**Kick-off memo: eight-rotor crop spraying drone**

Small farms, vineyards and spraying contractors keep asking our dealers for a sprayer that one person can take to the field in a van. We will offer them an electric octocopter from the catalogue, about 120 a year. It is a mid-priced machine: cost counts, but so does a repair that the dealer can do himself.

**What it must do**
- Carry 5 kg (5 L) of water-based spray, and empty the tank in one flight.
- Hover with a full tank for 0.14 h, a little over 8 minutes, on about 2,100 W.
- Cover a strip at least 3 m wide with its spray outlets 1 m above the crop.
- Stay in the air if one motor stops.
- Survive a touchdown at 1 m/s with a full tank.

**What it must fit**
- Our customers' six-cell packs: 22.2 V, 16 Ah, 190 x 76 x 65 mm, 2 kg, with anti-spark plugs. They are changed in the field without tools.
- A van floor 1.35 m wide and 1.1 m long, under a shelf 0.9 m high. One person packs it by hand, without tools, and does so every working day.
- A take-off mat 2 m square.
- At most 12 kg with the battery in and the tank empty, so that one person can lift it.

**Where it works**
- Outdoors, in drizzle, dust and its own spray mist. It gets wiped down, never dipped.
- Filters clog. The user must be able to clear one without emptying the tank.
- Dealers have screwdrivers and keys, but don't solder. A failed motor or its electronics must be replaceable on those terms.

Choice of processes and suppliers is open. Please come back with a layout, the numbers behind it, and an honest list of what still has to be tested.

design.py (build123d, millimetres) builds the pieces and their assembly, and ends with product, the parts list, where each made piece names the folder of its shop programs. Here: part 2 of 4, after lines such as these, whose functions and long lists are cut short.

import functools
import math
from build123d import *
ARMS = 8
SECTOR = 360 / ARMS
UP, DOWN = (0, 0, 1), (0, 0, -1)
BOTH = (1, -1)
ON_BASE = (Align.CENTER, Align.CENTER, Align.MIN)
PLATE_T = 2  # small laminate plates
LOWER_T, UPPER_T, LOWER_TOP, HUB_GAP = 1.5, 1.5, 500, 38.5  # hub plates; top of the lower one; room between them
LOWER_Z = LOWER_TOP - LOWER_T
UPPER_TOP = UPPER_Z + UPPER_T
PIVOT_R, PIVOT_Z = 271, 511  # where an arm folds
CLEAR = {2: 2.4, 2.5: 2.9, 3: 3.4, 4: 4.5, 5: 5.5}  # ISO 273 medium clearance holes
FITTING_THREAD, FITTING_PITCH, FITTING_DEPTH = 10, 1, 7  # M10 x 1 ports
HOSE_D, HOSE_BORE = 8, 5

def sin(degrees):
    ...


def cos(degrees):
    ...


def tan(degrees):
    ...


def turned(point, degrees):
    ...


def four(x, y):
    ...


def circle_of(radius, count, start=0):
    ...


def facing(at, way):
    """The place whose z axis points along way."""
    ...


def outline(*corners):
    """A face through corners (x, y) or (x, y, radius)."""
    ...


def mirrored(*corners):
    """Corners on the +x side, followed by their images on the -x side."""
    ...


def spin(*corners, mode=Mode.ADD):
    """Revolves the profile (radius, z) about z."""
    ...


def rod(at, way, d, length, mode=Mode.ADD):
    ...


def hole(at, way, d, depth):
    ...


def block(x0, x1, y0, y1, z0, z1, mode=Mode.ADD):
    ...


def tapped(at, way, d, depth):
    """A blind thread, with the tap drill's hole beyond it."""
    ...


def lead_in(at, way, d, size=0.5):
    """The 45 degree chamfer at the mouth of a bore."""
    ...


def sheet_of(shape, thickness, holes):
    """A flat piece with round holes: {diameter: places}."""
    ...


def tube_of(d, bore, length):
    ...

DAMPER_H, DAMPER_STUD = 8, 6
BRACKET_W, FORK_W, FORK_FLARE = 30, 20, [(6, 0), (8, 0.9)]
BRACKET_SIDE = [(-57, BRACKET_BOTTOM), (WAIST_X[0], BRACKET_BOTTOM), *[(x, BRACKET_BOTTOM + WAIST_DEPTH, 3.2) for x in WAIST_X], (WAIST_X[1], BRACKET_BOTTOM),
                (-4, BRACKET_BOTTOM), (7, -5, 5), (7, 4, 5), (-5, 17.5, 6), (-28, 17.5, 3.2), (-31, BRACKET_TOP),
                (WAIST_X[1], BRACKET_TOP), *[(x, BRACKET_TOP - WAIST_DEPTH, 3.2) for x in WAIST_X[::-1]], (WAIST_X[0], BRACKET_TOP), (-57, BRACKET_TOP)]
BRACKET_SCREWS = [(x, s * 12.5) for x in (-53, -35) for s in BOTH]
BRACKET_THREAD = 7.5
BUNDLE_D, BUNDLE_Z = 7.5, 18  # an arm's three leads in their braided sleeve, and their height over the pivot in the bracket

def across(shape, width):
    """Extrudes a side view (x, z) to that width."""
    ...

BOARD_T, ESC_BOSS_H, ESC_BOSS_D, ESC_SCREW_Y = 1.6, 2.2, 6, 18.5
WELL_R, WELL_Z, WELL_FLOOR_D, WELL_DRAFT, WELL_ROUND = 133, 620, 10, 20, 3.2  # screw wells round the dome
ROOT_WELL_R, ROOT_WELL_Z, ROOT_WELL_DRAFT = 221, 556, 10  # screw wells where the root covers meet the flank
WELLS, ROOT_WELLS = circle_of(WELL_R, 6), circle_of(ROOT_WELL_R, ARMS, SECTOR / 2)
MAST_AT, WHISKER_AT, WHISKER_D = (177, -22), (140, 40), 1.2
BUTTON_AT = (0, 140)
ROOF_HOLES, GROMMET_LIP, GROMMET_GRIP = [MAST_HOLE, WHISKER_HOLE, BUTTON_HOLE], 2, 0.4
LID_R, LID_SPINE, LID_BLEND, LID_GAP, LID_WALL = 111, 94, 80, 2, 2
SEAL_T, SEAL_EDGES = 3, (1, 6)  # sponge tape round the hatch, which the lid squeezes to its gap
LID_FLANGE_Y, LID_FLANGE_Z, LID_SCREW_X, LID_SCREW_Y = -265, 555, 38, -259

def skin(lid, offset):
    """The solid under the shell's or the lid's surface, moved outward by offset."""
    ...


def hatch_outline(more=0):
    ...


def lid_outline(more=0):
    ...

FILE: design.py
def make_hatch_seal():
    with BuildPart() as seal:
        with BuildSketch(Plane.XY.offset(ROOT_WELL_Z)):
            add(hatch_outline(SEAL_EDGES[1]))
            add(hatch_outline(SEAL_EDGES[0]), mode=Mode.SUBTRACT)
        extrude(amount=120)
        add(skin(True, SEAL_T), mode=Mode.INTERSECT)
        add(skin(False, 0), mode=Mode.SUBTRACT)
    return seal.part


def lid_body(wall):
    """The solid under the lid's inner (0) or outer face, with the flat flange at its nose."""
    flange = Solid.make_box(LID_SPINE + 40, 70, 40 + wall, Plane((-LID_SPINE / 2 - 20, LID_FLANGE_Y - 20, LID_FLANGE_Z - 40)))
    return skin(True, LID_GAP + wall).fuse(flange)


def make_lid():
    with BuildPart() as lid:
        extrude(Plane.XY.offset(LID_FLANGE_Z - 5) * lid_outline(), 170)
        add(lid_body(LID_WALL), mode=Mode.INTERSECT)
        add(lid_body(0), mode=Mode.SUBTRACT)
        with Locations(*[(s * LID_SCREW_X, LID_SCREW_Y, LID_FLANGE_Z) for s in BOTH]):
            Cylinder(CLEAR[3] / 2, 8, mode=Mode.SUBTRACT)
    return lid.part


# ---------------------------------------------------------------- landing gear

FOOT_D, FOOT_L, FOOT_DEPTH, FOOT_BORE = 32, 32, 26, 17.4
SKID_X, SKID_Z, SKID_L = 366, FOOT_D / 2, 718
LEG_Y, LEG_LEAN, LEG_D, LEG_BORE, LEG_L = 180, 31, 18, 16, 538
CROSS_Z, CROSS_D, CROSS_BORE = 173, 16, 14
CLAMP_PLAY, BOND_PLAY, SLIT, FITTING_W = 0.05, 0.1, 1.5, 22
LEG_DOWN = (sin(LEG_LEAN), 0, -cos(LEG_LEAN))


def leg_x(z):
    return SKID_X - (z - SKID_Z) * math.tan(math.radians(LEG_LEAN))


def along_leg(down, out):
    """(x, z) of a point so far down the leg's axis and so far outside it."""
    return turned((out, -down), LEG_LEAN)


TEE_FLOOR, TEE_TOP, TEE_L, TEE_EAR, TEE_SCREWS = 11, 34, 36, 10, [(s * 14.5, 27) for s in BOTH]  # z along the leg
TEE_SIDE = [(-11.5, -11.5, 11.4), (11.5, -11.5, 11.4), (11.5, TEE_TOP), (-11.5, TEE_TOP)]
TEE_EAR_Z = 11.5
LEG_SOCKET_FLOOR = (LOWER_Z - SKID_Z) / cos(LEG_LEAN) - TEE_FLOOR - LEG_L
LEG_SOCKET_END, FLANGE_X, FLANGE_W, FLANGE_T = 42, (-25, 13), 38, 4
FLANGE_POSTS, FLANGE_SCREWS = [(-20, s * 15) for s in BOTH], [(4, s * 15) for s in BOTH]
LEG_SOCKET_SIDE = [(FLANGE_X[0], 0), (FLANGE_X[0], -FLANGE_T), (-10.4, -FLANGE_T, 3.2), (*along_leg(27, -11.5), 3.2), (*along_leg(27, -18), 2),
                   (*along_leg(LEG_SOCKET_END, -18), 2), along_leg(LEG_SOCKET_END, 11.5), (11.5 / cos(LEG_LEAN), 0)]
LEG_SOCKET_PINCH, SAW_D = along_leg(35, -14.5), 32
LEG_SOCKET_NECK, LEG_SOCKET_EAR = 12, 12  # from so far down the leg it is round, but for an ear so wide
SAW_PATH = [along_leg(down, -7 - SAW_D / 2) for down in (25, 60)]  # the slitting saw's centre
CROSS_FLOOR, CROSS_END, CROSS_CHAMFER = -18, -42, 1.5
CROSS_SIDE = [(CROSS_END, -10), (-35, -10, 2.1), (-30, -15, 4), (-25, -10, 2.1), (20, -10, 2), (20, 10, 4), (-25, 10, 2.1), (-25, 17, 4),
              (-35, 17, 4), (-35, 10, 2.1), (CROSS_END, 10)]
CROSS_PINCH, CROSS_SLIT_Z, CROSS_SLIT_OUT = [(13.5, 4.5), (-30, 12.5)], 7, 5
CROSS_L = round(2 * (leg_x(CROSS_Z) + CROSS_FLOOR) - 1)


def pinch(x, z, width=FITTING_W):
    """An M3 screw along y that draws a slit shut: clearance on the -y side, thread on the other."""
    hole((x, -width / 2, z), (0, 1, 0), 3, width)
    hole((x, -width / 2, z), (0, 1, 0), CLEAR[3], width / 2)


def leg_socket_section():
    """Square to the leg; x points outward."""
    with BuildSketch() as section:
        Circle(FITTING_W / 2 - 0.1)
        Rectangle(FITTING_W, LEG_SOCKET_EAR, align=(Align.MAX, Align.CENTER))
        fillet([v for v in section.vertices() if -FITTING_W / 2 < v.X < 0], 5.2)
    return section.sketch


def make_leg_socket():
    with BuildPart() as socket:
        across(outline(*LEG_SOCKET_SIDE), FITTING_W)
        block(*FLANGE_X, -FLANGE_W / 2, FLANGE_W / 2, -FLANGE_T, 0)
        floor, mouth = (Vector(LEG_DOWN) * s for s in (LEG_SOCKET_FLOOR, LEG_SOCKET_END))
        with BuildSketch(Plane.XY.rotated((0, -LEG_LEAN, 0)).offset(-LEG_SOCKET_NECK)):
            Rectangle(2 * FITTING_W, FITTING_W + 2)
            add(leg_socket_section(), mode=Mode.SUBTRACT)
        extrude(amount=-LEG_SOCKET_END, mode=Mode.SUBTRACT)
        hole(floor, LEG_DOWN, LEG_D + CLAMP_PLAY, LEG_SOCKET_END)
        hole(floor, -Vector(LEG_DOWN), LEG_BORE, LEG_SOCKET_END)
        lead_in(mouth, -Vector(LEG_DOWN), LEG_D + CLAMP_PLAY)
        with BuildSketch(Plane.XZ):
            SlotCenterPoint((Vector(SAW_PATH[0]) + Vector(SAW_PATH[1])) / 2, SAW_PATH[0], SAW_D)
        extrude(amount=SLIT / 2, both=True, mode=Mode.SUBTRACT)
        pinch(*LEG_SOCKET_PINCH, LEG_SOCKET_EAR)
        for x, y in FLANGE_POSTS + FLANGE_SCREWS:
            hole((x, y, 0), DOWN, CLEAR[3], FLANGE_T)
    return socket.part


def make_cross_clamp():
    with BuildPart() as clamp:
        across(outline(*CROSS_SIDE), FITTING_W)
        chamfer([e for flank in clamp.faces().filter_by(Axis.Y) for e in flank.edges()], CROSS_CHAMFER)
        hole(Vector(LEG_DOWN) * -25, LEG_DOWN, LEG_D + CLAMP_PLAY, 50)
        hole((CROSS_END, 0, 0), (1, 0, 0), CROSS_D + CLAMP_PLAY, CROSS_FLOOR - CROSS_END)
        hole((CROSS_FLOOR, 0, 0), (1, 0, 0), CROSS_BORE - 2, -CROSS_FLOOR)
        lead_in((CROSS_END, 0, 0), (1, 0, 0), CROSS_D + CLAMP_PLAY)
        block(CROSS_END - 1, 0, -SLIT / 2, SLIT / 2, CROSS_SLIT_Z, 20, Mode.SUBTRACT)
        slit = outline(*[along_leg(s, out) for s, out in ((-25, CROSS_SLIT_OUT), (25, CROSS_SLIT_OUT), (25, 30), (-25, 30))])
        extrude(Plane.XZ * slit, SLIT / 2, both=True, mode=Mode.SUBTRACT)
        for x, z in CROSS_PINCH:
            pinch(x, z)
    return clamp.part


def make_skid_tee():
    """Its slit boss clamps the leg; the skid is pushed through both tees of a side, and bonded."""
    with BuildPart() as tee:
        across(outline(*TEE_SIDE), TEE_L)
        with BuildSketch(Plane.XY.offset(TEE_EAR_Z)) as waste:
            Rectangle(30, TEE_L + 4)
            Circle(11.5, mode=Mode.SUBTRACT)
            Rectangle(TEE_EAR, TEE_L, mode=Mode.SUBTRACT)
            fillet([v for v in waste.vertices() if 5 < abs(v.Y) < 12], 2.1)
        extrude(amount=TEE_TOP, mode=Mode.SUBTRACT)
        hole((0, -TEE_L / 2, 0), (0, 1, 0), LEG_D + BOND_PLAY, TEE_L)
        for s in BOTH:
            lead_in((0, s * TEE_L / 2, 0), (0, -s, 0), LEG_D + BOND_PLAY)
        hole((0, 0, TEE_FLOOR), UP, LEG_D + CLAMP_PLAY, TEE_TOP)
        lead_in((0, 0, TEE_TOP), DOWN, LEG_D + CLAMP_PLAY)
        block(-SLIT / 2, SLIT / 2, -TEE_L, TEE_L, TEE_EAR_Z, TEE_TOP, Mode.SUBTRACT)
        for y, z in TEE_SCREWS:
            hole((0, y, z), (1, 0, 0), CLEAR[3], 12)
            hole((0, y, z), (-1, 0, 0), 3, 12)
    return tee.part


def make_foot():
    """Rubber ferrule for an 18 mm tube; z = 0 is the tube's end."""
    with BuildPart() as foot:
        end = FOOT_L - FOOT_DEPTH
        spin((0, 0), (FOOT_BORE / 2, 0), (FOOT_BORE / 2, -FOOT_DEPTH), (FOOT_D / 2, -FOOT_DEPTH, 4), (FOOT_D / 2, end, 4), (6, end), (5, end - 2), (0, end - 2))
    return foot.part


# ---------------------------------------------------------------- tank, pump and boom

TANK_R, TANK_RIM_R, TANK_WALL, TANK_TOP = 112, 130, 2, 446
TANK_LEDGE_Z, CROWN_SLOPE, CROWN_FLAT, TANK_FOOT_Z, SUMP_Z = 418, 3, 14, 325, 290
TANK_FLAT, SUMP_R = 128.5, 19  # four flats on the rim key the tank in its hooks
SPIGOT_D, SPIGOT_Z, SPIGOT_PITCH, SPIGOT_THREAD = 28, 274, 2, 12
# The filler enters just under the crown, and the air leaves over the liquid in it until 5 L are in. The level then climbs the neck, whose brim holds 0.1 L more.
# It bends upright behind the shell, where a can reaches it
FILLER_D, FILLER_FROM, FILLER_RISE, FILLER_THREAD, FILLER_PITCH = 56, (0, 60, 399), 6, 16, 2
FILLER_BEND, FILLER_SEAT = 40, (0, 245, 464)
FILLER_NECK, FILLER_MOUTH, OUTLET_D = 20, 44, 16
# Each hook hangs from a rib of the hub, straight over its toe. A cushion on the toe presses the tank's rim up against the jaw, and gives 5 mm in a landing
HOOK_W, HOOK_R, HOOK_WEB, HOOK_ROUND, HOOK_HEAD = 5, TANK_FLAT + 0.2, (5, 8), 2.1, 7  # the web's depth at toe and head
HOOK_TIP, TOE_W, TOE_T, JAW_R, JAW_T = 114, 20, 3.5, 118, 3
RIB_X = leg_x(LOWER_Z) + FLANGE_SCREWS[0][0]
HOOK_SCREWS, HOOK_EYE = (RIB_X / cos(45), HOOK_R + 3.5), (HOOK_R + 3.8, LOWER_Z - 15)  # radii; the eye takes a boom's cord
HOOK_HEAD_R = HOOK_SCREWS[0] - 4.5
CUSHION_W, CUSHION_FITTED, CUSHION_BITE = 12, 9, 0.5  # 12 high when free
TOE_Z = TANK_LEDGE_Z - CUSHION_FITTED
VALVE_L, VALVE_AT, VALVE_PLUG, VALVE_BORE, VALVE_LEVER_Y = 36, -13, 16, 9, 21  # shuts the tank off, so that the strainer can be cleaned
STRAINER_D, STRAINER_Z = 38, 184
ELBOW_RISE, ELBOW_REACH, PUSH_IN = 17, 26, 14
JAM_NUT_H, NOZZLE_PORT, NOZZLE_STEM = 4, 10, 12  # a jam nut locks each nozzle with its fan across the track


def crown_z(radius):
    return TANK_TOP - (radius - CROWN_FLAT) * tan(CROWN_SLOPE)


def tank_profile():
    return [(0, SUMP_Z), (SUMP_R, SUMP_Z, 10), (TANK_R, TANK_FOOT_Z, 16), (TANK_R, TANK_LEDGE_Z, 3),
            (TANK_RIM_R, TANK_LEDGE_Z, 5), (TANK_RIM_R, crown_z(TANK_RIM_R), 5), (CROWN_FLAT, TANK_TOP, 20), (0, TANK_TOP)]


def tank_body(wall):
    """The tank's outside (0) or the room inside its wall."""
    with BuildSketch() as section:
        add(outline(*mirrored(*tank_profile())))
        if wall:
            offset(amount=-wall)
        split(bisect_by=Plane.YZ)
    way, r = Vector(0, cos(FILLER_RISE), sin(FILLER_RISE)), FILLER_D / 2 - wall
    run = (FILLER_SEAT[1] - FILLER_BEND * (1 - sin(FILLER_RISE)) - FILLER_FROM[1]) / cos(FILLER_RISE)
    knee = Vector(FILLER_FROM) + way * run
    centre = knee + way.rotate(Axis.X, 90) * FILLER_BEND
    with BuildPart() as neck:
        rod((*FILLER_SEAT[:2], centre.Z), UP, 2 * r, FILLER_SEAT[2] - wall - centre.Z)
        fillet(neck.edges().sort_by(Axis.Z)[-1], 4 - wall)
        with BuildSketch(Plane(knee, x_dir=(1, 0, 0), z_dir=way)):
            Circle(r)
        revolve(axis=Axis(centre, (1, 0, 0)), revolution_arc=90 - FILLER_RISE)
        rod(FILLER_FROM, way, 2 * r, run)
    with BuildPart() as body:
        revolve(Plane.XZ * section.sketch, Axis.Z)
        Box(2 * (TANK_FLAT - wall), 2 * (TANK_FLAT - wall), TANK_TOP + 1, rotation=(0, 0, 45), align=ON_BASE, mode=Mode.INTERSECT)
        add(neck.part)
        joint = [e for e in body.edges().filter_by(GeomType.BSPLINE) if 90 < e.center().Y < TANK_RIM_R and abs(e.center().X) < FILLER_D]
        fillet(joint, 2 + wall)
    return body.part


def make_tank():
    with BuildPart() as tank:
        add(tank_body(0))
        add(tank_body(TANK_WALL), mode=Mode.SUBTRACT)
        hole((0, 0, SUMP_Z), UP, OUTLET_D, 6)
        hole(FILLER_SEAT, DOWN, FILLER_MOUTH, 6)
    return tank.part


def weld_fitting(d, length, pilot):
    """A threaded spin-weld fitting; z = 0 is the face that is welded to the tank."""
    with BuildPart() as fitting:
        bore = pilot / 2 - 2
        spin((bore, -TANK_WALL), (pilot / 2 - 0.1, -TANK_WALL), (pilot / 2 - 0.1, 0), (d / 2, 0), (d / 2, length - 1), (d / 2 - 1, length), (d / 2 - 4, length), (d / 2 - 4, 5), (bore, 3))
    return fitting.part


def make_filler_cap():
    """Screw cap with its gasket; z = 0 is the neck's end. A valve in its boss lets air in and nothing out"""
    with BuildPart() as cap:
        spin((1.5, 0), (FILLER_D / 2, 0), (FILLER_D / 2, -FILLER_THREAD), (32, -FILLER_THREAD), (32, 4, 3), (7, 4), (7, 11, 2), (0, 11), (0, 8), (1.5, 8))
        hole((-8, 0, 6), (1, 0, 0), 2, 16)
        with Locations((0, 0, -FILLER_THREAD)), PolarLocations(32, 12):
            Cylinder(1.5, FILLER_THREAD, align=ON_BASE)
    return cap.part


HOOK_SIDE = [(HOOK_TIP, TOE_Z - TOE_T), *[(HOOK_R + HOOK_WEB[0], z) for z in (TOE_Z - TOE_T, TOE_Z)], (HOOK_R + HOOK_WEB[1], LOWER_Z), (HOOK_HEAD_R, LOWER_Z),
             (HOOK_HEAD_R, LOWER_Z - HOOK_HEAD), (HOOK_R, LOWER_Z - HOOK_HEAD, HOOK_ROUND), (HOOK_R, crown_z(JAW_R) + JAW_T + 1, HOOK_ROUND), (JAW_R, crown_z(JAW_R) + JAW_T),
             (JAW_R, crown_z(JAW_R)), (HOOK_R, crown_z(HOOK_R), HOOK_ROUND), (HOOK_R, TOE_Z, HOOK_ROUND), (HOOK_TIP, TOE_Z)]


def make_tank_hook():
    with BuildPart() as hook:
        across(outline(*HOOK_SIDE), HOOK_W)
        block(HOOK_TIP, HOOK_R + HOOK_WEB[0], -TOE_W / 2, TOE_W / 2, TOE_Z - TOE_T, TOE_Z)
        hole((HOOK_SCREWS[0], 0, LOWER_Z), DOWN, 3, HOOK_HEAD)
        tapped((HOOK_SCREWS[1], 0, LOWER_Z), DOWN, 3, BRACKET_THREAD)
        hole((HOOK_EYE[0], -HOOK_W / 2, HOOK_EYE[1]), (0, 1, 0), CLEAR[3], HOOK_W)
    return hook.part


def make_tank_cushion():
    with BuildPart() as cushion:
        Box(CUSHION_W, TOE_W, CUSHION_FITTED + CUSHION_BITE, align=(Align.MIN, Align.CENTER, Align.MIN))
    return cushion.part


def make_valve_body():
    """Plug cock; z = 0 is the tank spigot's end."""
    neck = SPIGOT_THREAD - VALVE_L
    with BuildPart() as valve:
        spin((SPIGOT_D / 2, SPIGOT_THREAD), (17, SPIGOT_THREAD, 1), (17, -2), (15, -4), (15, neck), (SPIGOT_D / 2, neck), (SPIGOT_D / 2, -VALVE_L), (VALVE_BORE / 2, -VALVE_L),
             (VALVE_BORE / 2, 0), (SPIGOT_D / 2, 0))
        hole((0, -VALVE_PLUG / 2 - 1, VALVE_AT), (0, 1, 0), VALVE_PLUG + 0.06, VALVE_LEVER_Y + VALVE_PLUG)
    return valve.part


def make_valve_plug():
    """Open, with its lever along the flow."""
    with BuildPart() as plug:
        rod((0, -VALVE_PLUG / 2 - 0.9, VALVE_AT), (0, 1, 0), VALVE_PLUG, VALVE_LEVER_Y + VALVE_PLUG / 2 + 4)
        with BuildSketch(Plane.XZ.offset(-VALVE_LEVER_Y)):
            with Locations((0, VALVE_AT - 11)):
                SlotOverall(31, 9, rotation=90)
        extrude(amount=-4)
        hole((0, 0, 0), DOWN, VALVE_BORE, VALVE_L)
    return plug.part


STRAINER_END = STRAINER_Z - SPIGOT_Z + VALVE_L


def make_strainer():
    """In-line strainer; z = 0 is the end of the valve's spigot."""
    end = STRAINER_END
    with BuildPart() as strainer:
        spin((SPIGOT_D / 2, SPIGOT_THREAD), (STRAINER_D / 2, SPIGOT_THREAD, 1), (STRAINER_D / 2, -10), (16, -12), (16, end + 12, 5), (9, end + 6), (9, end), (FITTING_THREAD / 2, end),
             (FITTING_THREAD / 2, end + 8), (3, end + 8), (3, end + 12), (14, end + 18), (14, -8), (7, -4), (7, 0), (SPIGOT_D / 2, 0))
    return strainer.part


def elbow(reach, seat, depth, collet):
    """The M10 x 1 thread points to -z, the socket to +x."""
    with BuildPart() as bend:
        spin((0, -FITTING_DEPTH), (FITTING_THREAD / 2, -FITTING_DEPTH), (FITTING_THREAD / 2, 0), (6.5, 0), (6.5, ELBOW_RISE + 7, 6), (0, ELBOW_RISE + 7))
        with BuildSketch():
            RegularPolygon(7, 6, major_radius=False)
        extrude(amount=5)
        rod((0, 0, ELBOW_RISE), (1, 0, 0), 11, 9)
        rod((9, 0, ELBOW_RISE), (1, 0, 0), 17, reach - 9 - collet)
        rod((9, 0, ELBOW_RISE), (1, 0, 0), 13, reach - 9)
        hole((reach, 0, ELBOW_RISE), (-1, 0, 0), seat, depth)
        hole((0, 0, ELBOW_RISE), (1, 0, 0), HOSE_BORE, reach)
        hole((0, 0, -FITTING_DEPTH), UP, 6, FITTING_DEPTH + ELBOW_RISE + 3)
    return bend.part


def make_hose_elbow():
    """Push-in, for 8 mm tube."""
    return elbow(ELBOW_REACH, HOSE_D, PUSH_IN, 3)


def make_nozzle_elbow():
    """With an M10 x 1 port."""
    return elbow(ELBOW_REACH - JAM_NUT_H, FITTING_THREAD, NOZZLE_PORT, 0)


FRAME_X, FRAME_T, FRAME_Y, FRAME_Z = 38, 5, (-250, -150), 396  # the nose frames' inner faces and lower edge
FRAME_WINDOWS, FRAME_POST, FRAME_SCREWS, FRAME_THREAD = [(FRAME_Z - 10, 459), (469, 493)], 8, (-246, -154), 7.5  # open below, so that the pump drops out with its elbows
TIE_AT, TIE_D = (-225, 464), 8
TRAY_T, TRAY_WINDOWS = 2, [(44, 86), (76, 52)]
PUMP_Y, PUMP_Z, PUMP_HALF, PUMP_FEET = -190, 428, 36, [(s * 28, y) for s in BOTH for y in (-238, -166)]  # origin: the joint of head and motor
PUMP_BASE = FRAME_Z + DAMPER_H - PUMP_Z
PUMP_HEAD_L, PUMP_CAN_D, PUMP_CAN_L = 57, 38, 54
PUMP_OUT, PUMP_IN, PUMP_IN_X = (-41, -4), (-13, -12), 48  # ports, as (y, z)


def make_pump_head():
    with BuildPart() as head:
        with BuildSketch(Plane.XZ):
            RectangleRounded(2 * PUMP_HALF, -2 * PUMP_BASE, 6)
        extrude(amount=PUMP_HEAD_L)
        fillet(head.edges().group_by(Axis.Y)[0], 5)
        block(-PUMP_HALF + 2, PUMP_HALF - 2, 0, 30, PUMP_BASE, PUMP_BASE + 4)
        rod((0, -44, -PUMP_BASE), UP, 34, 5)  # bypass valve: what the nozzles don't take at 3.5 bar returns to the inlet
        rod((PUMP_HALF, *PUMP_IN), (1, 0, 0), 14, PUMP_IN_X - PUMP_HALF)
        hole((0, 0, 0), (0, -1, 0), 20, 14)  # crank case
        hole((0, -20, 0), (0, -1, 0), 30, 26)  # valve chamber
        hole((-PUMP_HALF, *PUMP_OUT), (1, 0, 0), 6, 2 * PUMP_HALF)
        hole((PUMP_IN_X, *PUMP_IN), (-1, 0, 0), HOSE_D, PUSH_IN)
        hole((PUMP_IN_X, *PUMP_IN), (-1, 0, 0), HOSE_BORE, 30)
        hole((20, *PUMP_IN), (-14, -13, 6), HOSE_BORE - 1, 20)
        for s in BOTH:
            hole((s * PUMP_HALF, *PUMP_OUT), (-s, 0, 0), FITTING_THREAD, FITTING_DEPTH + 1)
        for x, y in PUMP_FEET:
            hole((x, y - PUMP_Y, PUMP_BASE), UP, 3, 7)
    return head.part


def make_pump_motor():
    """The motor's can, along z from the head."""
    with BuildPart() as can:
        r = PUMP_CAN_D / 2
        spin((1.6, 0), (r, 0), (r, PUMP_CAN_L - 3, 2), (6, PUMP_CAN_L - 3), (6, PUMP_CAN_L), (0, PUMP_CAN_L), (0, PUMP_CAN_L - 1.9), (1.6, PUMP_CAN_L - 1.9),
             (1.6, PUMP_CAN_L - 6), (12.5, PUMP_CAN_L - 6), (12.5, 4), (1.6, 4))
    return can.part


def make_pump_rotor():
    """Armature, shaft and eccentric."""
    with BuildPart() as rotor:
        spin((0, -10), (1.57, -10), (1.57, 4.1), (4, 4.1), (4, 9), (12, 9), (12, 36), (4, 36), (4, PUMP_CAN_L - 6.1), (1.57, PUMP_CAN_L - 6.1),
             (1.57, PUMP_CAN_L - 2.5), (0, PUMP_CAN_L - 2.5))
        rod((1.5, 0, -10), UP, 13, 7)
    return rotor.part


def frame_outline():
    with BuildSketch() as side:
        add(outline((FRAME_Y[0], FRAME_Z), (FRAME_Y[1], FRAME_Z), (FRAME_Y[1], LOWER_Z), (FRAME_Y[0], LOWER_Z)))
        for z0, z1 in FRAME_WINDOWS:
            with Locations((sum(FRAME_Y) / 2, (z0 + z1) / 2)):
                RectangleRounded(FRAME_Y[1] - FRAME_Y[0] - 2 * FRAME_POST, z1 - z0, 5, mode=Mode.SUBTRACT)
        with Locations(TIE_AT):
            Circle(TIE_D)
    return side.sketch


def make_nose_frame():
    """Lies flat: its x is the craft's y, its y the craft's z."""
    with BuildPart() as frame:
        add(sheet_of(frame_outline(), FRAME_T, {CLEAR[5]: [TIE_AT]}))
        for y in FRAME_SCREWS:
            tapped((y, LOWER_Z, FRAME_T / 2), (0, -1, 0), 3, FRAME_THREAD)
            tapped((y, FRAME_Z, FRAME_T / 2), (0, 1, 0), 3, FRAME_THREAD)
    return frame.part


FRAME_HOLES = [(s * (FRAME_X + FRAME_T / 2), y) for s in BOTH for y in FRAME_SCREWS]


def make_pump_tray():
    with BuildSketch() as plan:
        with Locations((0, sum(FRAME_Y) / 2)):
            RectangleRounded(2 * (FRAME_X + FRAME_T + 2), FRAME_Y[1] - FRAME_Y[0] + 2, 2)
            for size in TRAY_WINDOWS:
                RectangleRounded(*size, 6, mode=Mode.SUBTRACT)
    return sheet_of(plan.sketch, TRAY_T, {CLEAR[3]: FRAME_HOLES + PUMP_FEET})


def make_tie_spacer():
    return tube_of(TIE_D, CLEAR[5], 2 * FRAME_X)


def make_tie_rod():
    with BuildPart() as tie:
        rod((0, 0, 0), DOWN, 5, 2 * (FRAME_X + FRAME_T + 5))
    return tie.part


BOOM_Y, BOOM_Z, BOOM_D, BOOM_BORE, BOOM_X = -90, 295, 10, 8, 164
LANCE_X, LANCE_L, LANCE_D, LANCE_NUT_D, LANCE_NUT_L = 478, 83, 13, 16, 22
LANCE_DEPTH = 25
BOOM_L = LANCE_X + LANCE_DEPTH - BOOM_X
BOOM_CLAMP_L, BOOM_RING_D, BOOM_EAR, BOOM_SCREW_X, BOOM_DROP = 22, 14, 10, 7, 37
BOOM_EAR_TOP, BOOM_WINDOW_Z, BOOM_WINDOW_D = BOOM_DROP + 4, 24, 12
BOOM_PINCH, BOOM_JAW_TOP = 10, 14  # one screw frees a boom tube, to aim it or to take it off
BOOM_SCREWS = [(s * BOOM_SCREW_X, BOOM_DROP) for s in BOTH]
CORD_X = 236
STRUT_Z = BOOM_Z + BOOM_DROP  # each half of the boom hangs on a strut from a front leg
STRUT_L, STRUT_W, STRUT_H, STRUT_RING_D = LEG_Y + BOOM_Y - BOOM_EAR / 2, 18, 14, 22  # z along the leg, y toward the boom
STRUT_WINDOW, STRUT_WALL, STRUT_SLIT, STRUT_PINCH, STRUT_THREAD = (17, 76), 2.5, 3.2, 12.5, 7
STRUT_HOLES = [turned((s * BOOM_SCREW_X, 0), lean) for s in BOTH for lean in (LEG_LEAN, -LEG_LEAN)]  # a pair for the right side and a pair for the left


def make_boom_tube():
    return tube_of(BOOM_D, BOOM_BORE, BOOM_L)


LANCE_OUTSIDE = [(LANCE_D / 2 - 0.3, 0), (LANCE_D / 2, 0.3), (LANCE_D / 2, LANCE_L - LANCE_NUT_L - 1.5), (LANCE_NUT_D / 2, LANCE_L - LANCE_NUT_L),
                 (LANCE_NUT_D / 2, LANCE_L - 0.5), (LANCE_NUT_D / 2 - 0.5, LANCE_L)]
LANCE_SEAT, LANCE_WAY, LANCE_THREAD = BOOM_D + 0.1, FITTING_THREAD - FITTING_PITCH, 9


def make_boom_end():
    with BuildPart() as lance:
        spin((LANCE_SEAT / 2, 0), *LANCE_OUTSIDE, (FITTING_THREAD / 2, LANCE_L), (FITTING_THREAD / 2, LANCE_L - LANCE_THREAD), (LANCE_WAY / 2, LANCE_L - LANCE_THREAD),
             (LANCE_WAY / 2, LANCE_DEPTH), (LANCE_SEAT / 2, LANCE_DEPTH))
    return lance.part


UNION_STEM, UNION_COLLAR, UNION_WAY, HOSE_CLIP_AT, HOSE_CLIP_W = 12, 2, 3.5, 3, 5


def make_boom_union():
    """Hose tail, bonded into the boom tube, whose end is z = 0."""
    stem, tail = (BOOM_BORE - BOND_PLAY) / 2, -UNION_COLLAR - PUSH_IN
    with BuildPart() as union:
        spin((UNION_WAY / 2, UNION_STEM), (stem, UNION_STEM), (stem, 0), (BOOM_D / 2, 0), (BOOM_D / 2, -UNION_COLLAR), (HOSE_BORE / 2, -UNION_COLLAR), (HOSE_BORE / 2, tail), (UNION_WAY / 2, tail))
    return union.part


def make_boom_clamp():
    with BuildPart() as clamp:
        with BuildSketch(Plane.YZ) as section:
            Circle(BOOM_RING_D / 2)
            Rectangle(BOOM_EAR, BOOM_EAR_TOP, align=(Align.CENTER, Align.MIN))
            fillet([v for v in section.vertices() if 1 < v.Y < BOOM_RING_D / 2], 2.6)
            Circle((BOOM_D + CLAMP_PLAY) / 2, mode=Mode.SUBTRACT)
            Rectangle(SLIT, BOOM_EAR_TOP, align=(Align.CENTER, Align.MIN), mode=Mode.SUBTRACT)
        extrude(amount=BOOM_CLAMP_L / 2, both=True)
        for s in BOTH:
            lead_in((s * BOOM_CLAMP_L / 2, 0, 0), (-s, 0, 0), BOOM_D + CLAMP_PLAY)
        block(-BOOM_CLAMP_L, BOOM_CLAMP_L, -BOOM_EAR, 0, BOOM_JAW_TOP, BOOM_EAR_TOP, Mode.SUBTRACT)
        hole((0, 0, BOOM_PINCH), (0, -1, 0), CLEAR[3], BOOM_EAR)
        hole((0, 0, BOOM_PINCH), (0, 1, 0), 3, BOOM_EAR)
        for x, z in BOOM_SCREWS:
            hole((x, 0, z), (0, 1, 0), CLEAR[3], BOOM_EAR)
        hole((0, 0, BOOM_WINDOW_Z), (0, 1, 0), BOOM_WINDOW_D, BOOM_EAR)
    return clamp.part


def make_boom_strut():
    """A screw draws the two sides together, and the ring onto the leg."""
    with BuildPart() as strut:
        with BuildSketch():
            Circle(STRUT_RING_D / 2)
            Rectangle(STRUT_W, STRUT_L, align=(Align.CENTER, Align.MIN))
            Circle((LEG_D + CLAMP_PLAY) / 2, mode=Mode.SUBTRACT)
            Rectangle(STRUT_SLIT, STRUT_WINDOW[1], align=(Align.CENTER, Align.MIN), mode=Mode.SUBTRACT)
            with Locations((0, sum(STRUT_WINDOW) / 2)):
                RectangleRounded(STRUT_W - 2 * STRUT_WALL, STRUT_WINDOW[1] - STRUT_WINDOW[0], 3.2, mode=Mode.SUBTRACT)
        extrude(amount=STRUT_H / 2, both=True)
        for s in BOTH:
            lead_in((0, 0, s * STRUT_H / 2), (0, 0, -s), LEG_D + CLAMP_PLAY)
        hole((-STRUT_W / 2, STRUT_PINCH, 0), (1, 0, 0), 3, STRUT_W)
        hole((-STRUT_W / 2, STRUT_PINCH, 0), (1, 0, 0), CLEAR[3], STRUT_W / 2)
        for x, z in STRUT_HOLES:
            tapped((x, STRUT_L, z), (0, -1, 0), 3, STRUT_THREAD)
    return strut.part


NOZZLE_IN, NOZZLE_VALVE_Z, NOZZLE_END = -6, -52, -94  # from the jam nut's underside


def make_nozzle_body():
    """Nozzle holder with its anti-drip diaphragm valve."""
    with BuildPart() as body:
        spin((0, NOZZLE_STEM), (FITTING_THREAD / 2, NOZZLE_STEM), (FITTING_THREAD / 2, -2), (9, -2, 1), (9, NOZZLE_VALVE_Z), (0, NOZZLE_VALVE_Z))
        rod((-42, 0, NOZZLE_VALVE_Z), (1, 0, 0), 26, 44)
        fillet(body.edges().group_by(Axis.X)[0], 6)
        rod((2, 0, NOZZLE_VALVE_Z), (1, 0, 0), 28, 11)
        with Locations(facing((2, 0, NOZZLE_VALVE_Z), (1, 0, 0))), PolarLocations(14, 8):
            Box(5, 2.5, 11, align=ON_BASE)
        rod((NOZZLE_IN, 0, NOZZLE_VALVE_Z), DOWN, 22, NOZZLE_VALVE_Z - NOZZLE_END)
        hole((0, 0, NOZZLE_STEM), DOWN, HOSE_BORE, NOZZLE_STEM - NOZZLE_VALVE_Z)
        hole((NOZZLE_IN - 5, 0, NOZZLE_VALVE_Z), (1, 0, 0), 10, 16)
        hole((NOZZLE_IN, 0, NOZZLE_VALVE_Z), DOWN, 6, NOZZLE_VALVE_Z - NOZZLE_END)
    return body.part


def make_nozzle_tip():
    """Winged cap with a flat-fan tip; z = 0 is the holder's end."""
    with BuildPart() as tip:
        spin((11, 14), (15, 14, 1), (15, -6, 4), (7, -10), (6, -19), (2, -26), (0.5, -26), (0.5, -22), (3, -16), (3, 0), (11, 0))
        for s in BOTH:
            block(s * 14, s * 19, -1.5, 1.5, -2, 13)
    return tip.part

def hose(*points, start, end):
    """8 x 5 hose: straight in both sockets, bent through the points between on a radius of 30 or more."""
    first, last = Vector(points[0]), Vector(points[-1])
    a, b = first + Vector(start) * (PUSH_IN + 2), last - Vector(end) * (PUSH_IN + 2)
    with BuildLine() as path:
        Line(first, a)
        Spline(a, *points[1:-1], b, tangents=(start, end), tangent_scalars=(1, 1))
        Line(b, last)
    faces = []
    for d in (HOSE_D, HOSE_BORE):
        faces += Solid.sweep(Face(Wire.make_circle(d / 2, Plane(first, z_dir=start))), path.wire()).faces()
    discs = ShapeList(faces).filter_by(GeomType.PLANE)
    ends = [ShapeList(discs.sort_by_distance(p)[:2]).sort_by(SortBy.AREA) for p in (first, last)]
    return Solid(Shell([*(f for f in faces if f not in discs), *(Face(big.outer_wire(), [small.outer_wire()]) for small, big in ends)])).fix()


def make_boom_hose(side):
    socket = (PUMP_HALF + ELBOW_RISE, PUMP_Y + PUMP_OUT[0], PUMP_Z + PUMP_OUT[1] - ELBOW_REACH + PUSH_IN)
    points = [socket, (52, -218, 325), (51, -178, 263), (64, -128, 242), (102, -95, 271), (BOOM_X - UNION_COLLAR, BOOM_Y, BOOM_Z)]
    return hose(*[(side * x, y, z) for x, y, z in points], start=DOWN, end=(side, 0, 0))


def make_suction_hose():
    return hose((ELBOW_REACH - PUSH_IN, 0, STRAINER_Z - ELBOW_RISE), (78, -18, 198), (118, -75, 315), (120, -150, 405), (92, -196, 418),
                (PUMP_IN_X - PUSH_IN, PUMP_Y + PUMP_IN[0], PUMP_Z + PUMP_IN[1]), start=(1, 0, 0), end=(-1, 0, 0))


# ---------------------------------------------------------------- nose and lid hinge

TONGUE_HALF, TONGUE_Y, NOSE_POSTS = 50, -250, [(s * 46, -239) for s in BOTH]
NOSE_PLAN = mirrored((50, -232, 2), (50, -256, 3), (38, -286))
NOSE_POCKET, NOSE_H, NOSE_ROOF = mirrored((41.5, -234.5, 3.2), (41.5, -244, 3.2), (46.5, -249, 3.2), (46.5, -256, 3.2), (38.5, -276, 3.2), (27, -276, 3.2), (24, -283, 3.2)), 10, 2
NOSE_TOP, NOSE_FRONT = UPPER_TOP + NOSE_H, -286
HINGE_R, LUG_HALF, LUG_CHAMFER = 5, 4.5, 2
HINGE_Y, HINGE_Z, LUG_X, KNUCKLE_HALF, HINGE_HOLE = -276, NOSE_TOP + HINGE_R, (11.2, 20), 11, 3.1
LEAF_HALF, LEAF_Y = 45, (LID_FLANGE_Y, -254)
GUARD = mirrored((10, 546, 1.6), (10, 549), (46, 549, 2), (45, 535, 6), (37, 520, 10), (11, 420, 2), (5, 420, 1), (3, 425, 1.6))
GUARD_WINDOWS = [mirrored((28, 518, 4), (19, 484, 6)), mirrored((13, 476, 9), (8, 433, 7))]
GUARD_SCREWS, GUARD_THREAD = [(s * 32, 545) for s in BOTH], 6
LAMP_Z, LAMP_D, LAMP_BEZEL = 478, 12, 17
LAMP_T, LAMP_BEND, LAMP_Y, LAMP_TAB_Y, LAMP_SCREWS = 2, 2, -254, -234, [(s * 14, -240) for s in BOTH]
LAMP_FACE = mirrored((22, LOWER_Z - LAMP_T - LAMP_BEND), (22, 491), (12, 466, 4))


def make_nose_block():
    with BuildPart() as nose:
        extrude(Plane.XY.offset(UPPER_TOP) * outline(*NOSE_PLAN), NOSE_H)
        extrude(Plane.XY.offset(UPPER_TOP) * outline(*NOSE_POCKET), NOSE_H - NOSE_ROOF, mode=Mode.SUBTRACT)
        for s in BOTH:
            lug = outline(*[(HINGE_Y + y, z) for y, z in mirrored((LUG_HALF, NOSE_TOP), (LUG_HALF, HINGE_Z + LUG_HALF))])
            extrude(Plane.YZ.offset(s * LUG_X[0]) * lug, s * (LUG_X[1] - LUG_X[0]))
        chamfer(nose.edges().filter_by(Axis.X).group_by(Axis.Z)[-1], LUG_CHAMFER)
        hole((-LUG_X[1], HINGE_Y, HINGE_Z), (1, 0, 0), HINGE_HOLE, 2 * LUG_X[1])
        for x, y in NOSE_POSTS:
            hole((x, y, UPPER_TOP), UP, CLEAR[3], NOSE_H)
        for x, z in GUARD_SCREWS:
            tapped((x, NOSE_FRONT, z), (0, 1, 0), 3, GUARD_THREAD + 1)
    return nose.part


LEAF_SIDE = [(LEAF_Y[0] - 0.3, NOSE_TOP), (LEAF_Y[0] - 0.3, HINGE_Z + HINGE_R), (HINGE_Y - HINGE_R, HINGE_Z + HINGE_R), (HINGE_Y - HINGE_R, NOSE_TOP, HINGE_R)]


def make_hinge_leaf():
    with BuildPart() as leaf:
        block(-LEAF_HALF, LEAF_HALF, *LEAF_Y, NOSE_TOP, LID_FLANGE_Z)
        block(-KNUCKLE_HALF, KNUCKLE_HALF, LEAF_Y[0] - 1, LEAF_Y[0], NOSE_TOP, LID_FLANGE_Z)
        extrude(Plane.YZ * outline(*LEAF_SIDE), KNUCKLE_HALF, both=True)
        hole((-KNUCKLE_HALF, HINGE_Y, HINGE_Z), (1, 0, 0), HINGE_HOLE, 2 * KNUCKLE_HALF)
        for s in BOTH:
            hole((s * LID_SCREW_X, LID_SCREW_Y, NOSE_TOP), UP, 3, 6)
    return leaf.part


def make_lid_strip():
    return sheet_of(outline(*mirrored((LEAF_HALF, LEAF_Y[0], 1), (LEAF_HALF, LEAF_Y[1], 1))), PLATE_T, {CLEAR[3]: [(s * LID_SCREW_X, LID_SCREW_Y) for s in BOTH]})


def make_nose_guard():
    """Lies flat: its y is the craft's z."""
    with BuildSketch() as face:
        add(outline(*GUARD))
        for window in GUARD_WINDOWS:
            add(outline(*window), mode=Mode.SUBTRACT)
    return sheet_of(face.sketch, PLATE_T, {CLEAR[3]: GUARD_SCREWS})


def make_lamp_bracket():
    half, knee = LAMP_FACE[0]
    with BuildPart() as bracket:
        side = outline((LAMP_TAB_Y, LOWER_Z), (LAMP_Y, LOWER_Z, LAMP_BEND + LAMP_T), (LAMP_Y, knee - 1), (LAMP_Y + LAMP_T, knee - 1),
                       (LAMP_Y + LAMP_T, LOWER_Z - LAMP_T, LAMP_BEND), (LAMP_TAB_Y, LOWER_Z - LAMP_T))
        extrude(Plane.YZ * side, half, both=True)
        extrude(Plane.XZ.offset(-LAMP_Y) * outline(*LAMP_FACE), -LAMP_T)
        hole((0, LAMP_Y, LAMP_Z), (0, 1, 0), LAMP_D + 0.2, LAMP_T)
        for x, y in LAMP_SCREWS:
            hole((x, y, LOWER_Z), DOWN, CLEAR[3], LAMP_T)
    return bracket.part


def make_status_lamp():
    with BuildPart() as lamp:
        spin((0, -16), (LAMP_D / 2, -16), (LAMP_D / 2, 0), (LAMP_BEZEL / 2, 0), (LAMP_BEZEL / 2, 3, 2), (0, 4))
    return lamp.part


# ---------------------------------------------------------------- hub, avionics and battery

HUB_FLATS, EAR_R = 190, 240
POST_D, POST_THREAD, BOARD_POST_H = 6, 10, 10
LEG_TOPS = four(leg_x(LOWER_Z), LEG_Y)
at_legs = lambda places: [(x + math.copysign(1, x) * dx, y + dy) for x, y in LEG_TOPS for dx, dy in places]
LEG_POSTS, LEG_SCREWS = at_legs(FLANGE_POSTS), at_legs(FLANGE_SCREWS)
# Four ribs stand between the plates, each from a tank hook to a leg, and slanted braces bring battery and plug down to them: the plates only pull and push
WEB_AT, RIB_END = 101, LEG_Y - FLANGE_SCREWS[0][1]  # the plates' inner ring of webs; a rib's screw through the leg socket
RIB_T, RIB_BOSS, RIB_BAR, RIB_ROUND, RIB_TOE_HOLE = 5, 7, 3.5, 1, 3.2
RIB_HEADS, RIB_FEET = (WEB_AT, (WEB_AT + RIB_END) / 2, RIB_END), (WEB_AT, RIB_END)  # its screws from above and from below
RIB_HOLES = [at for y in RIB_HEADS for at in four(RIB_X, y)]
LEG_BOLTS = [(x, y) for x, y in LEG_SCREWS if abs(y) > LEG_Y]
HOOK_HOLES = [circle_of(radius, 4, 45) for radius in HOOK_SCREWS]
BRACE_HEAD, BRACE_RUN = 19, 53
TRAY_POSTS, TRAY_BRACES = [(0, s * WEB_AT) for s in BOTH], four(BRACE_HEAD, WEB_AT)
TRAY_SCREWS = TRAY_POSTS + TRAY_BRACES
RING_POSTS = [turned((183, 0), angle) for angle in (-45, 0, 45, 90, 135, 180, 225)]  # they keep the upper plate's rim from buckling under the arms' thrust, and the rear one the lower plate's in a landing
ROOT_HOLES = [turned((PIVOT_R + x, y), SECTOR * (k + 0.5) - 90) for k in range(ARMS) for x, y in BRACKET_SCREWS]
PDB_FLATS, PDB_POSTS = 68, circle_of(66, 4, 45)
PDB_PADS = {"plus": (22, 17.4), "minus": (22, 2), "pump": (14, -42), "controller": (-40, 0), "lamp": (-16, -42), "signal": (59, 13)}
PDB_Z = LOWER_TOP + BOARD_POST_H
PDB_TOP = PDB_Z + BOARD_T
DECK_AT, DECK_SIZE, DECK_FEET = (-100, 0), (56, 84), four(21, 35)
DECK_DAMPERS = [(DECK_AT[0] + x, DECK_AT[1] + y) for x, y in DECK_FEET]
CONTROLLER_SIZE, RECEIVER_SIZE, RECEIVER_AT = (40, 54, 15), (27, 47, 14), (WEB_AT, -50)
BATTERY_SIZE, BATTERY_PAD_T, BATTERY_PAD_L = (76, 190, 65), 4, 170
BATTERY_Y = 30  # aft of the middle, to balance the pump and the nose
BATTERY_TRAY_T, TRAY_SIZE = 3, (80, 214)  # it bridges the hub's open middle
BATTERY_WINDOW, TRAY_BAR_W, TRAY_BAR_Y = (60, 75, 8), 6, 16  # two windows lie under the battery; ahead of it, where the tray bends, it is left whole
STRAP_Y, STRAP_W, STRAP_T = 32, 20, 1.5
BATTERY_Z = UPPER_TOP + BATTERY_TRAY_T + BATTERY_PAD_T
INLET_AT, INLET_SIZE, INLET_SCREWS = (86, 0), (14, 27), (BRACE_HEAD, -BRACE_HEAD)  # QS8 panel socket
PLUG_TOP = 34
INLET_HOLES = [(INLET_AT[0], INLET_AT[1] + y) for y in INLET_SCREWS]
BRACES = [*zip(TRAY_BRACES, four(BRACE_HEAD + BRACE_RUN, WEB_AT)), *[((x, y), (x, y + math.copysign(BRACE_RUN, y))) for x, y in INLET_HOLES]]  # head and foot
BRACE_FEET = [foot for head, foot in BRACES]
ARM_SOCKET_R, ARM_SOCKET = 52, (18, 15.5, 8.3)  # XT60 board socket
SOCKET_PIN_R, SOCKET_PIN_PITCH = ARM_SOCKET_R + 2.6, 7.2
MAST_D, MAST_TOP, MAST_FOOT_D, MAST_FOOT_H, MAST_GRIP = 5, 762, 10, 86, 20  # the foot stands out of the shell, where a key reaches its set screw
MAST_SET_Z, MAST_FLAT, MAST_FLAT_L = MAST_FOOT_H - 8, 0.5, 15  # the screw bears on a flat, which keeps the compass's heading
MAST_FLANGE_D, MAST_FLANGE_T, MAST_SCREWS, MAST_HOLLOW = 22, 4, [(s * 8, 0) for s in BOTH], (6.5, 60)
MAST_HOLES = [(MAST_AT[0] + x, MAST_AT[1] + y) for x, y in MAST_SCREWS]
MAST_TIES, MAST_LEAD_D = (672, 738), 3
PUCK_D, PUCK_H, PUCK_SEAT_D, PUCK_SEAT_H, PUCK_GRIP = 68, 15, 30, 12, 9
BUTTON_Z, BUTTON_T, BUTTON_POST_D, BUTTON_PIN, BUTTON_REACH = 641, 4, 8, 5, 21
FRICTION_T, FRICTION_SQUEEZE = 2, 0.4
BUTTON_PIN_H = BUTTON_T + FRICTION_T - FRICTION_SQUEEZE
TIE_R, TIE_W, TIE_T, TIE_SLOT = WEB_AT / cos(SECTOR / 2), 4.8, 1.3, (5.4, 2)  # each arm's leads are tied down to the lower plate, ahead of their plugs
TIE_PAD = 14, 14, 3  # widens the web round a tie's slots: size and corner radius
# The bay is shut below by a film under the lower plate, sealed to the shell's flanks by sponge tape, and at roots and nose by foam baffles. It breathes over the upper plate
BELLY_T, BELLY_PLAY, BELLY_HOLE_D, BAY_R = 0.25, 0.5, 6.5, PIVOT_R + BRACKET_SIDE[0][0]
BELLY_DRAINS, BELLY_DRAIN_D = [*circle_of(150, ARMS), *circle_of(85, 2, 90)], 2
FLANK_R, FLANK_SWEEP, FLANK_SEAL, FLANK_SQUEEZE, FLANK_ARC, FLANK_LEAN = 205.7, 128, 4, 1.2, 35, 8  # the inside of a flank is a hollow arc, which leans inward
BAFFLE_T, BAFFLE_HALF, BAFFLE_H, BAFFLE_SLIT, NOSE_BAFFLE_Y, NOSE_BAFFLE_W = 6, (42.4, 35.3), HUB_GAP + LOWER_T + 1, 0.4, -199, 104
BAFFLE_SIDE, BAFFLE_WAY = mirrored((BAFFLE_HALF[0], 0), (BAFFLE_HALF[1], BAFFLE_H)), (0, PIVOT_Z + BUNDLE_Z - LOWER_Z)
FLOOR_HOLE, FLOOR_BUNDLE_D = ((0, -167), 8), 4.9  # for the leads of pump and lamp


def hub_outline():
    with BuildSketch() as plan:
        RegularPolygon(HUB_FLATS, ARMS, major_radius=False, rotation=SECTOR / 2)
        with PolarLocations(EAR_R / 2, ARMS, SECTOR / 2):
            RectangleRounded(EAR_R, BRACKET_W + 4, 3)
        with Locations((0, TONGUE_Y / 2)):
            RectangleRounded(2 * TONGUE_HALF, -TONGUE_Y, 3)
        for x, y in LEG_POSTS:
            if abs(y) > LEG_Y:
                with Locations((x, y - math.copysign(6, y))):
                    RectangleRounded(16, 23, 5)
    return plan.sketch


LOWER_RIM, UPPER_RIM, WINDOW_ROUND, LEAST_WINDOW = 13, 15, 5, 400
CORNER = turned((200, 0), SECTOR / 2)
PDB_POST_X, LEG_POST_X, WELL_X = PDB_POSTS[0][0], LEG_TOPS[0][0] + FLANGE_POSTS[0][0], WELLS[1][0]
TONGUE_WINDOW = (0, -211), (66, 42)
EAR_WINDOW = 226, (20, 16)  # drains a root bracket


def all_round(a, b, width):
    """A web and its images in the other three quarters."""
    return [(p, q, width) for p, q in zip(four(*a), four(*b))]


KNEE = (RIB_X, WEB_AT)
HUB_WEBS = [*all_round(KNEE, (RIB_X, LEG_Y), 9), *all_round(KNEE[::-1], CORNER, 11), *all_round(KNEE, KNEE[::-1], 13),
            *all_round(KNEE, (0, WEB_AT), 11), *all_round(KNEE[::-1], (WEB_AT, 0), 11),
            *all_round((WEB_AT, 0), CORNER, 7), *all_round((0, WEB_AT), CORNER[::-1], 7)]
LOWER_WEBS = [*HUB_WEBS, *all_round((PDB_POST_X, 0), (PDB_POST_X, WEB_AT), 9), *all_round((RIB_X, RIB_X), KNEE, 9), *all_round(HOOK_HOLES[0][0], HOOK_HOLES[1][0], 14),
              *[((x, y), (WEB_AT, y), 12) for x, y in BRACE_FEET if x == INLET_AT[0]], *[((s * (FRAME_X + 4), FRAME_Y[1]), (s * (FRAME_X + 4), -HUB_FLATS), 12) for s in BOTH]]
LOWER_SEATS = [*[(at, (42, 42), 5) for at in four(LEG_TOPS[0][0] + sum(FLANGE_X) / 2, LEG_Y)], (FLOOR_HOLE[0], (18, 22), 6)]
UPPER_WEBS = [*HUB_WEBS, *all_round((WELL_X, WEB_AT), WELLS[1], 10), *all_round((LEG_POST_X, LEG_Y - 15), (LEG_POST_X, LEG_Y), 11),
              *[((s * WEB_AT, 0), (s * HUB_FLATS, 0), 9) for s in BOTH], ((0, WEB_AT), (0, HUB_FLATS), 9),
              *[((x, y), (-WEB_AT - abs(y), y), 9) for x, y in DECK_DAMPERS[:2]]]
UPPER_SEATS = [(RECEIVER_AT, (20, 36), 4), ((INLET_AT[0] + 7, INLET_AT[1]), (24, 48), 4), (MAST_AT, (26, 26), 12)]


def truss(rim, webs, seats):
    """A hub plate's plan; seats are (place, size, corner radius)."""
    with BuildSketch() as windows:
        RegularPolygon(HUB_FLATS - rim, ARMS, major_radius=False, rotation=SECTOR / 2)
        for a, b, width in webs:
            SlotCenterPoint((Vector(a) + Vector(b)) / 2, b, width, mode=Mode.SUBTRACT)
        for at, size, radius in seats:
            with Locations(at):
                RectangleRounded(*size, radius, mode=Mode.SUBTRACT)
    with BuildSketch() as plan:
        add(rounded(hub_outline().face(), WINDOW_ROUND))
        for window in windows.faces().filter_by(lambda face: face.area > LEAST_WINDOW):
            add(rounded(window, -WINDOW_ROUND), mode=Mode.SUBTRACT)
        with Locations(TONGUE_WINDOW[0]):
            RectangleRounded(*TONGUE_WINDOW[1], WINDOW_ROUND, mode=Mode.SUBTRACT)
    return plan.sketch


def make_lower_plate():
    with BuildSketch() as plan:
        add(truss(LOWER_RIM, LOWER_WEBS, LOWER_SEATS))
        with PolarLocations(EAR_WINDOW[0], ARMS, SECTOR / 2):
            RectangleRounded(*EAR_WINDOW[1], WINDOW_ROUND, mode=Mode.SUBTRACT)
        with Locations(*circle_of(TIE_R, ARMS, SECTOR / 2)):
            RectangleRounded(*TIE_PAD)
        with PolarLocations(TIE_R, ARMS, SECTOR / 2), Locations(*[(0, s * (BUNDLE_D + TIE_T) / 2) for s in BOTH]):
            Rectangle(*TIE_SLOT, mode=Mode.SUBTRACT)
    return sheet_of(plan.sketch, LOWER_T, LOWER_HOLES)


def make_upper_plate():
    with BuildSketch() as plan:
        add(truss(UPPER_RIM, UPPER_WEBS, UPPER_SEATS))
        with Locations((INLET_AT[0] - 5, INLET_AT[1])):  # open to the middle, so that the socket stays on its leads when the plate comes off
            RectangleRounded(INLET_SIZE[0] + 11, INLET_SIZE[1] + 1, 1.6, mode=Mode.SUBTRACT)
    return sheet_of(plan.sketch, UPPER_T, UPPER_HOLES)


def rounded(face, radius):
    """The face with its inside corners rounded, or with a negative radius its outside ones."""
    face = Face(face.outer_wire().offset_2d(radius).offset_2d(-radius))
    return face if face.normal_at().Z > 0 else -face


HUB_POSTS = LEG_POSTS + TRAY_POSTS + NOSE_POSTS + RING_POSTS
FLOOR_SCREWS = TRAY_POSTS + RING_POSTS + BRACE_FEET + four(RIB_X, WEB_AT)  # their heads lie in holes of the belly cover
LOWER_HOLES = {CLEAR[3]: ROOT_HOLES + FLOOR_SCREWS + LEG_POSTS + LEG_SCREWS + NOSE_POSTS + HOOK_HOLES[0] + HOOK_HOLES[1] + FRAME_HOLES + PDB_POSTS + LAMP_SCREWS,
               FLOOR_HOLE[1]: [FLOOR_HOLE[0]]}
UPPER_HOLES = {CLEAR[3]: ROOT_HOLES + HUB_POSTS + RIB_HOLES + TRAY_BRACES + INLET_HOLES + WELLS + ROOT_WELLS + DECK_DAMPERS + MAST_HOLES + [BUTTON_AT]}


def bar(a, b, mode=Mode.ADD):
    SlotCenterPoint((Vector(a) + Vector(b)) / 2, b, RIB_BAR, mode=mode)


def bosses(heads, feet, mode=Mode.ADD):
    """Squares for the screws at a rib's upper and lower edge."""
    with Locations(*[(x, HUB_GAP - RIB_BOSS / 2) for x in heads], *[(x, RIB_BOSS / 2) for x in feet]):
        Rectangle(RIB_BOSS, RIB_BOSS, mode=mode)


def edge_threads(heads, feet):
    for places, level, way in ((heads, HUB_GAP, -1), (feet, 0, 1)):
        for x in places:
            tapped((x, level, RIB_T / 2), (0, way, 0), 3, RIB_BOSS + 1.2)


def rib_outline():
    toe, knee, end = RIB_X - 4, WEB_AT - RIB_BOSS / 2, RIB_END + 2 + RIB_BAR
    side = outline((toe, 0), (end, 0), (end, HUB_GAP), (knee, HUB_GAP), (RIB_X + RIB_BOSS / 2, RIB_BOSS, RIB_ROUND), (toe, RIB_BOSS))
    windows = offset(outline((RIB_X + 1, 0), (end, 0), (end, HUB_GAP), (knee, HUB_GAP)), -RIB_BAR)
    with BuildSketch() as bars:
        bar((WEB_AT, HUB_GAP), (RIB_END, 0))
        bosses(RIB_HEADS, RIB_FEET)
        with Locations((toe, 0)):
            Rectangle(WEB_AT - toe, RIB_BOSS, align=Align.MIN)
    with BuildSketch() as rib:
        add(side)
        for window in (windows - bars.sketch).faces():
            add(rounded(window, -RIB_ROUND), mode=Mode.SUBTRACT)
    return rib.sketch


def make_hub_rib():
    """Lies flat: its x runs from the hub's middle toward a leg, its y up from the lower plate."""
    with BuildPart() as rib:
        extrude(rib_outline(), RIB_T, dir=UP)
        edge_threads(RIB_HEADS, RIB_FEET)
        hole((RIB_X, 0, RIB_T / 2), (0, 1, 0), RIB_TOE_HOLE, RIB_BOSS)
    return rib.part


def brace_outline():
    with BuildSketch() as side:
        bar((0, HUB_GAP), (BRACE_RUN, 0))
        Rectangle(3 * BRACE_RUN, HUB_GAP, align=(Align.CENTER, Align.MIN), mode=Mode.INTERSECT)
        bosses([0], [BRACE_RUN])
    return side.sketch


def make_hub_brace():
    """Lies flat: its x runs from head to foot, its y up from the lower plate."""
    with BuildPart() as brace:
        extrude(brace_outline(), RIB_T, dir=UP)
        edge_threads([0], [BRACE_RUN])
    return brace.part


def make_belly_cover():
    """Bonded to the plate all round each cut-out, in which metal seats on metal."""
    play, hook = 2 * BELLY_PLAY, (HOOK_HEAD_R, HOOK_R + HOOK_WEB[1])
    with BuildSketch() as plan:
        RegularPolygon(BAY_R, ARMS, major_radius=False)
        with PolarLocations(FLANK_R + FLANK_SWEEP, ARMS):
            Circle(FLANK_SWEEP + play, mode=Mode.SUBTRACT)
        with Locations(*four(LEG_TOPS[0][0] + sum(FLANGE_X) / 2, LEG_Y + BAY_R / 2)):
            Rectangle(FLANGE_X[1] - FLANGE_X[0] + play, FLANGE_W + BAY_R + play, mode=Mode.SUBTRACT)
        with Locations(*[(s * (FRAME_X + FRAME_T / 2), sum(FRAME_Y) / 2) for s in BOTH]):
            Rectangle(FRAME_T + play, FRAME_Y[1] - FRAME_Y[0] + play, mode=Mode.SUBTRACT)
        with PolarLocations(sum(hook) / 2, 4, 45):
            Rectangle(hook[1] - hook[0] + play, HOOK_W + play, mode=Mode.SUBTRACT)
        with PolarLocations(TIE_R, ARMS, SECTOR / 2):
            Rectangle(TIE_W + play, BUNDLE_D + 2 * TIE_T + play, mode=Mode.SUBTRACT)
    return sheet_of(plan.sketch, BELLY_T, {BELLY_HOLE_D: FLOOR_SCREWS + PDB_POSTS, BELLY_DRAIN_D: BELLY_DRAINS, FLOOR_HOLE[1] + 2 * GROMMET_LIP + play: [FLOOR_HOLE[0]]})


def make_flank_seal():
    """Sponge tape on the belly cover's edge, bent about the centre of a flank's arc."""
    with BuildPart() as seal:
        with BuildSketch(Plane.XZ.rotated((0, 0, -FLANK_ARC / 2))):
            corners = [(0, 0), (0, FLANK_SEAL), (-FLANK_SEAL, FLANK_SEAL), (-FLANK_SEAL, 0)]
            add(outline(*[(x + FLANK_SQUEEZE - FLANK_SWEEP - z * tan(FLANK_LEAN), z) for x, z in corners]))
        revolve(axis=Axis.Z, revolution_arc=FLANK_ARC)
    return seal.part


def make_root_baffle():
    """Lies flat: its y is up from the belly cover. Its slit opens for the plugs, and its hole wipes the bundle."""
    with BuildSketch() as face:
        add(outline(*BAFFLE_SIDE))
        with Locations(BAFFLE_WAY):
            Circle(BUNDLE_D / 2, mode=Mode.SUBTRACT)
            Rectangle(BAFFLE_SLIT, BAFFLE_H, align=(Align.CENTER, Align.MIN), mode=Mode.SUBTRACT)
    return sheet_of(face.sketch, BAFFLE_T, {})


def make_nose_baffle():
    """Lies flat: its y is up from the belly cover."""
    with BuildPart() as baffle:
        Box(NOSE_BAFFLE_W, BAFFLE_H, BAFFLE_T, align=(Align.CENTER, Align.MIN, Align.MIN))
    return baffle.part


def make_lead_tie():
    """Round an arm's bundle, and through two slots of the lower plate, whose top is z = 0."""
    loop = lambda t: outline(*mirrored((BUNDLE_D / 2 + t, -LOWER_T - t), (BUNDLE_D / 2 + t, BUNDLE_D + t, BUNDLE_D / 2 + t - 0.1)))
    with BuildPart() as tie:
        extrude(Plane.YZ * loop(TIE_T), TIE_W / 2, both=True)
        block(-4, 4, -4, 4, BUNDLE_D + 0.4, BUNDLE_D + 6)  # the head, with its release tab
        extrude(Plane.YZ * loop(0), TIE_W, both=True, mode=Mode.SUBTRACT)
    return tie.part


def post(length):
    """A round spacer with an M3 thread in each end."""
    with BuildPart() as spacer:
        spin((0, 0), (POST_D / 2 - 0.3, 0), (POST_D / 2, 0.3), (POST_D / 2, length - 0.3), (POST_D / 2 - 0.3, length), (0, length))
        if length > 3 * POST_THREAD:
            tapped((0, 0, 0), UP, 3, POST_THREAD)
            tapped((0, 0, length), DOWN, 3, POST_THREAD)
        else:
            hole((0, 0, 0), UP, 3, length)
    return spacer.part


def make_hub_post():
    return post(HUB_GAP)


def make_shell_post():
    return post(WELL_Z - UPPER_TOP)


def make_cover_post():
    return post(ROOT_WELL_Z - UPPER_TOP)


def make_board_post():
    return post(BOARD_POST_H)


BUTTON_POST_L = BUTTON_Z - UPPER_TOP


def make_button_post():
    with BuildPart() as pillar:
        top = BUTTON_POST_L + BUTTON_PIN_H
        spin((0, 0), (BUTTON_POST_D / 2, 0), (BUTTON_POST_D / 2, BUTTON_POST_L), (BUTTON_PIN / 2, BUTTON_POST_L), (BUTTON_PIN / 2, top), (0, top))
        tapped((0, 0, 0), UP, 3, POST_THREAD)
        tapped((0, 0, top), DOWN, 3, POST_THREAD)
    return pillar.part


def make_lid_button():
    with BuildSketch() as plan:
        with Locations((0, 6 - (BUTTON_REACH + 6) / 2)):
            SlotOverall(BUTTON_REACH + 6, 12, rotation=90)
    return sheet_of(plan.sketch, BUTTON_T, {BUTTON_PIN + 0.2: [(0, 0)]})


def make_power_board():
    with BuildSketch() as plan:
        RegularPolygon(PDB_FLATS, ARMS, major_radius=False)
    pins = [turned((SOCKET_PIN_R, s * SOCKET_PIN_PITCH / 2), SECTOR * (k + 0.5)) for k in range(ARMS) for s in BOTH]
    return sheet_of(plan.sketch, BOARD_T, {3.2: PDB_POSTS, 4.4: [PDB_PADS["plus"], PDB_PADS["minus"]], 2.7: pins})
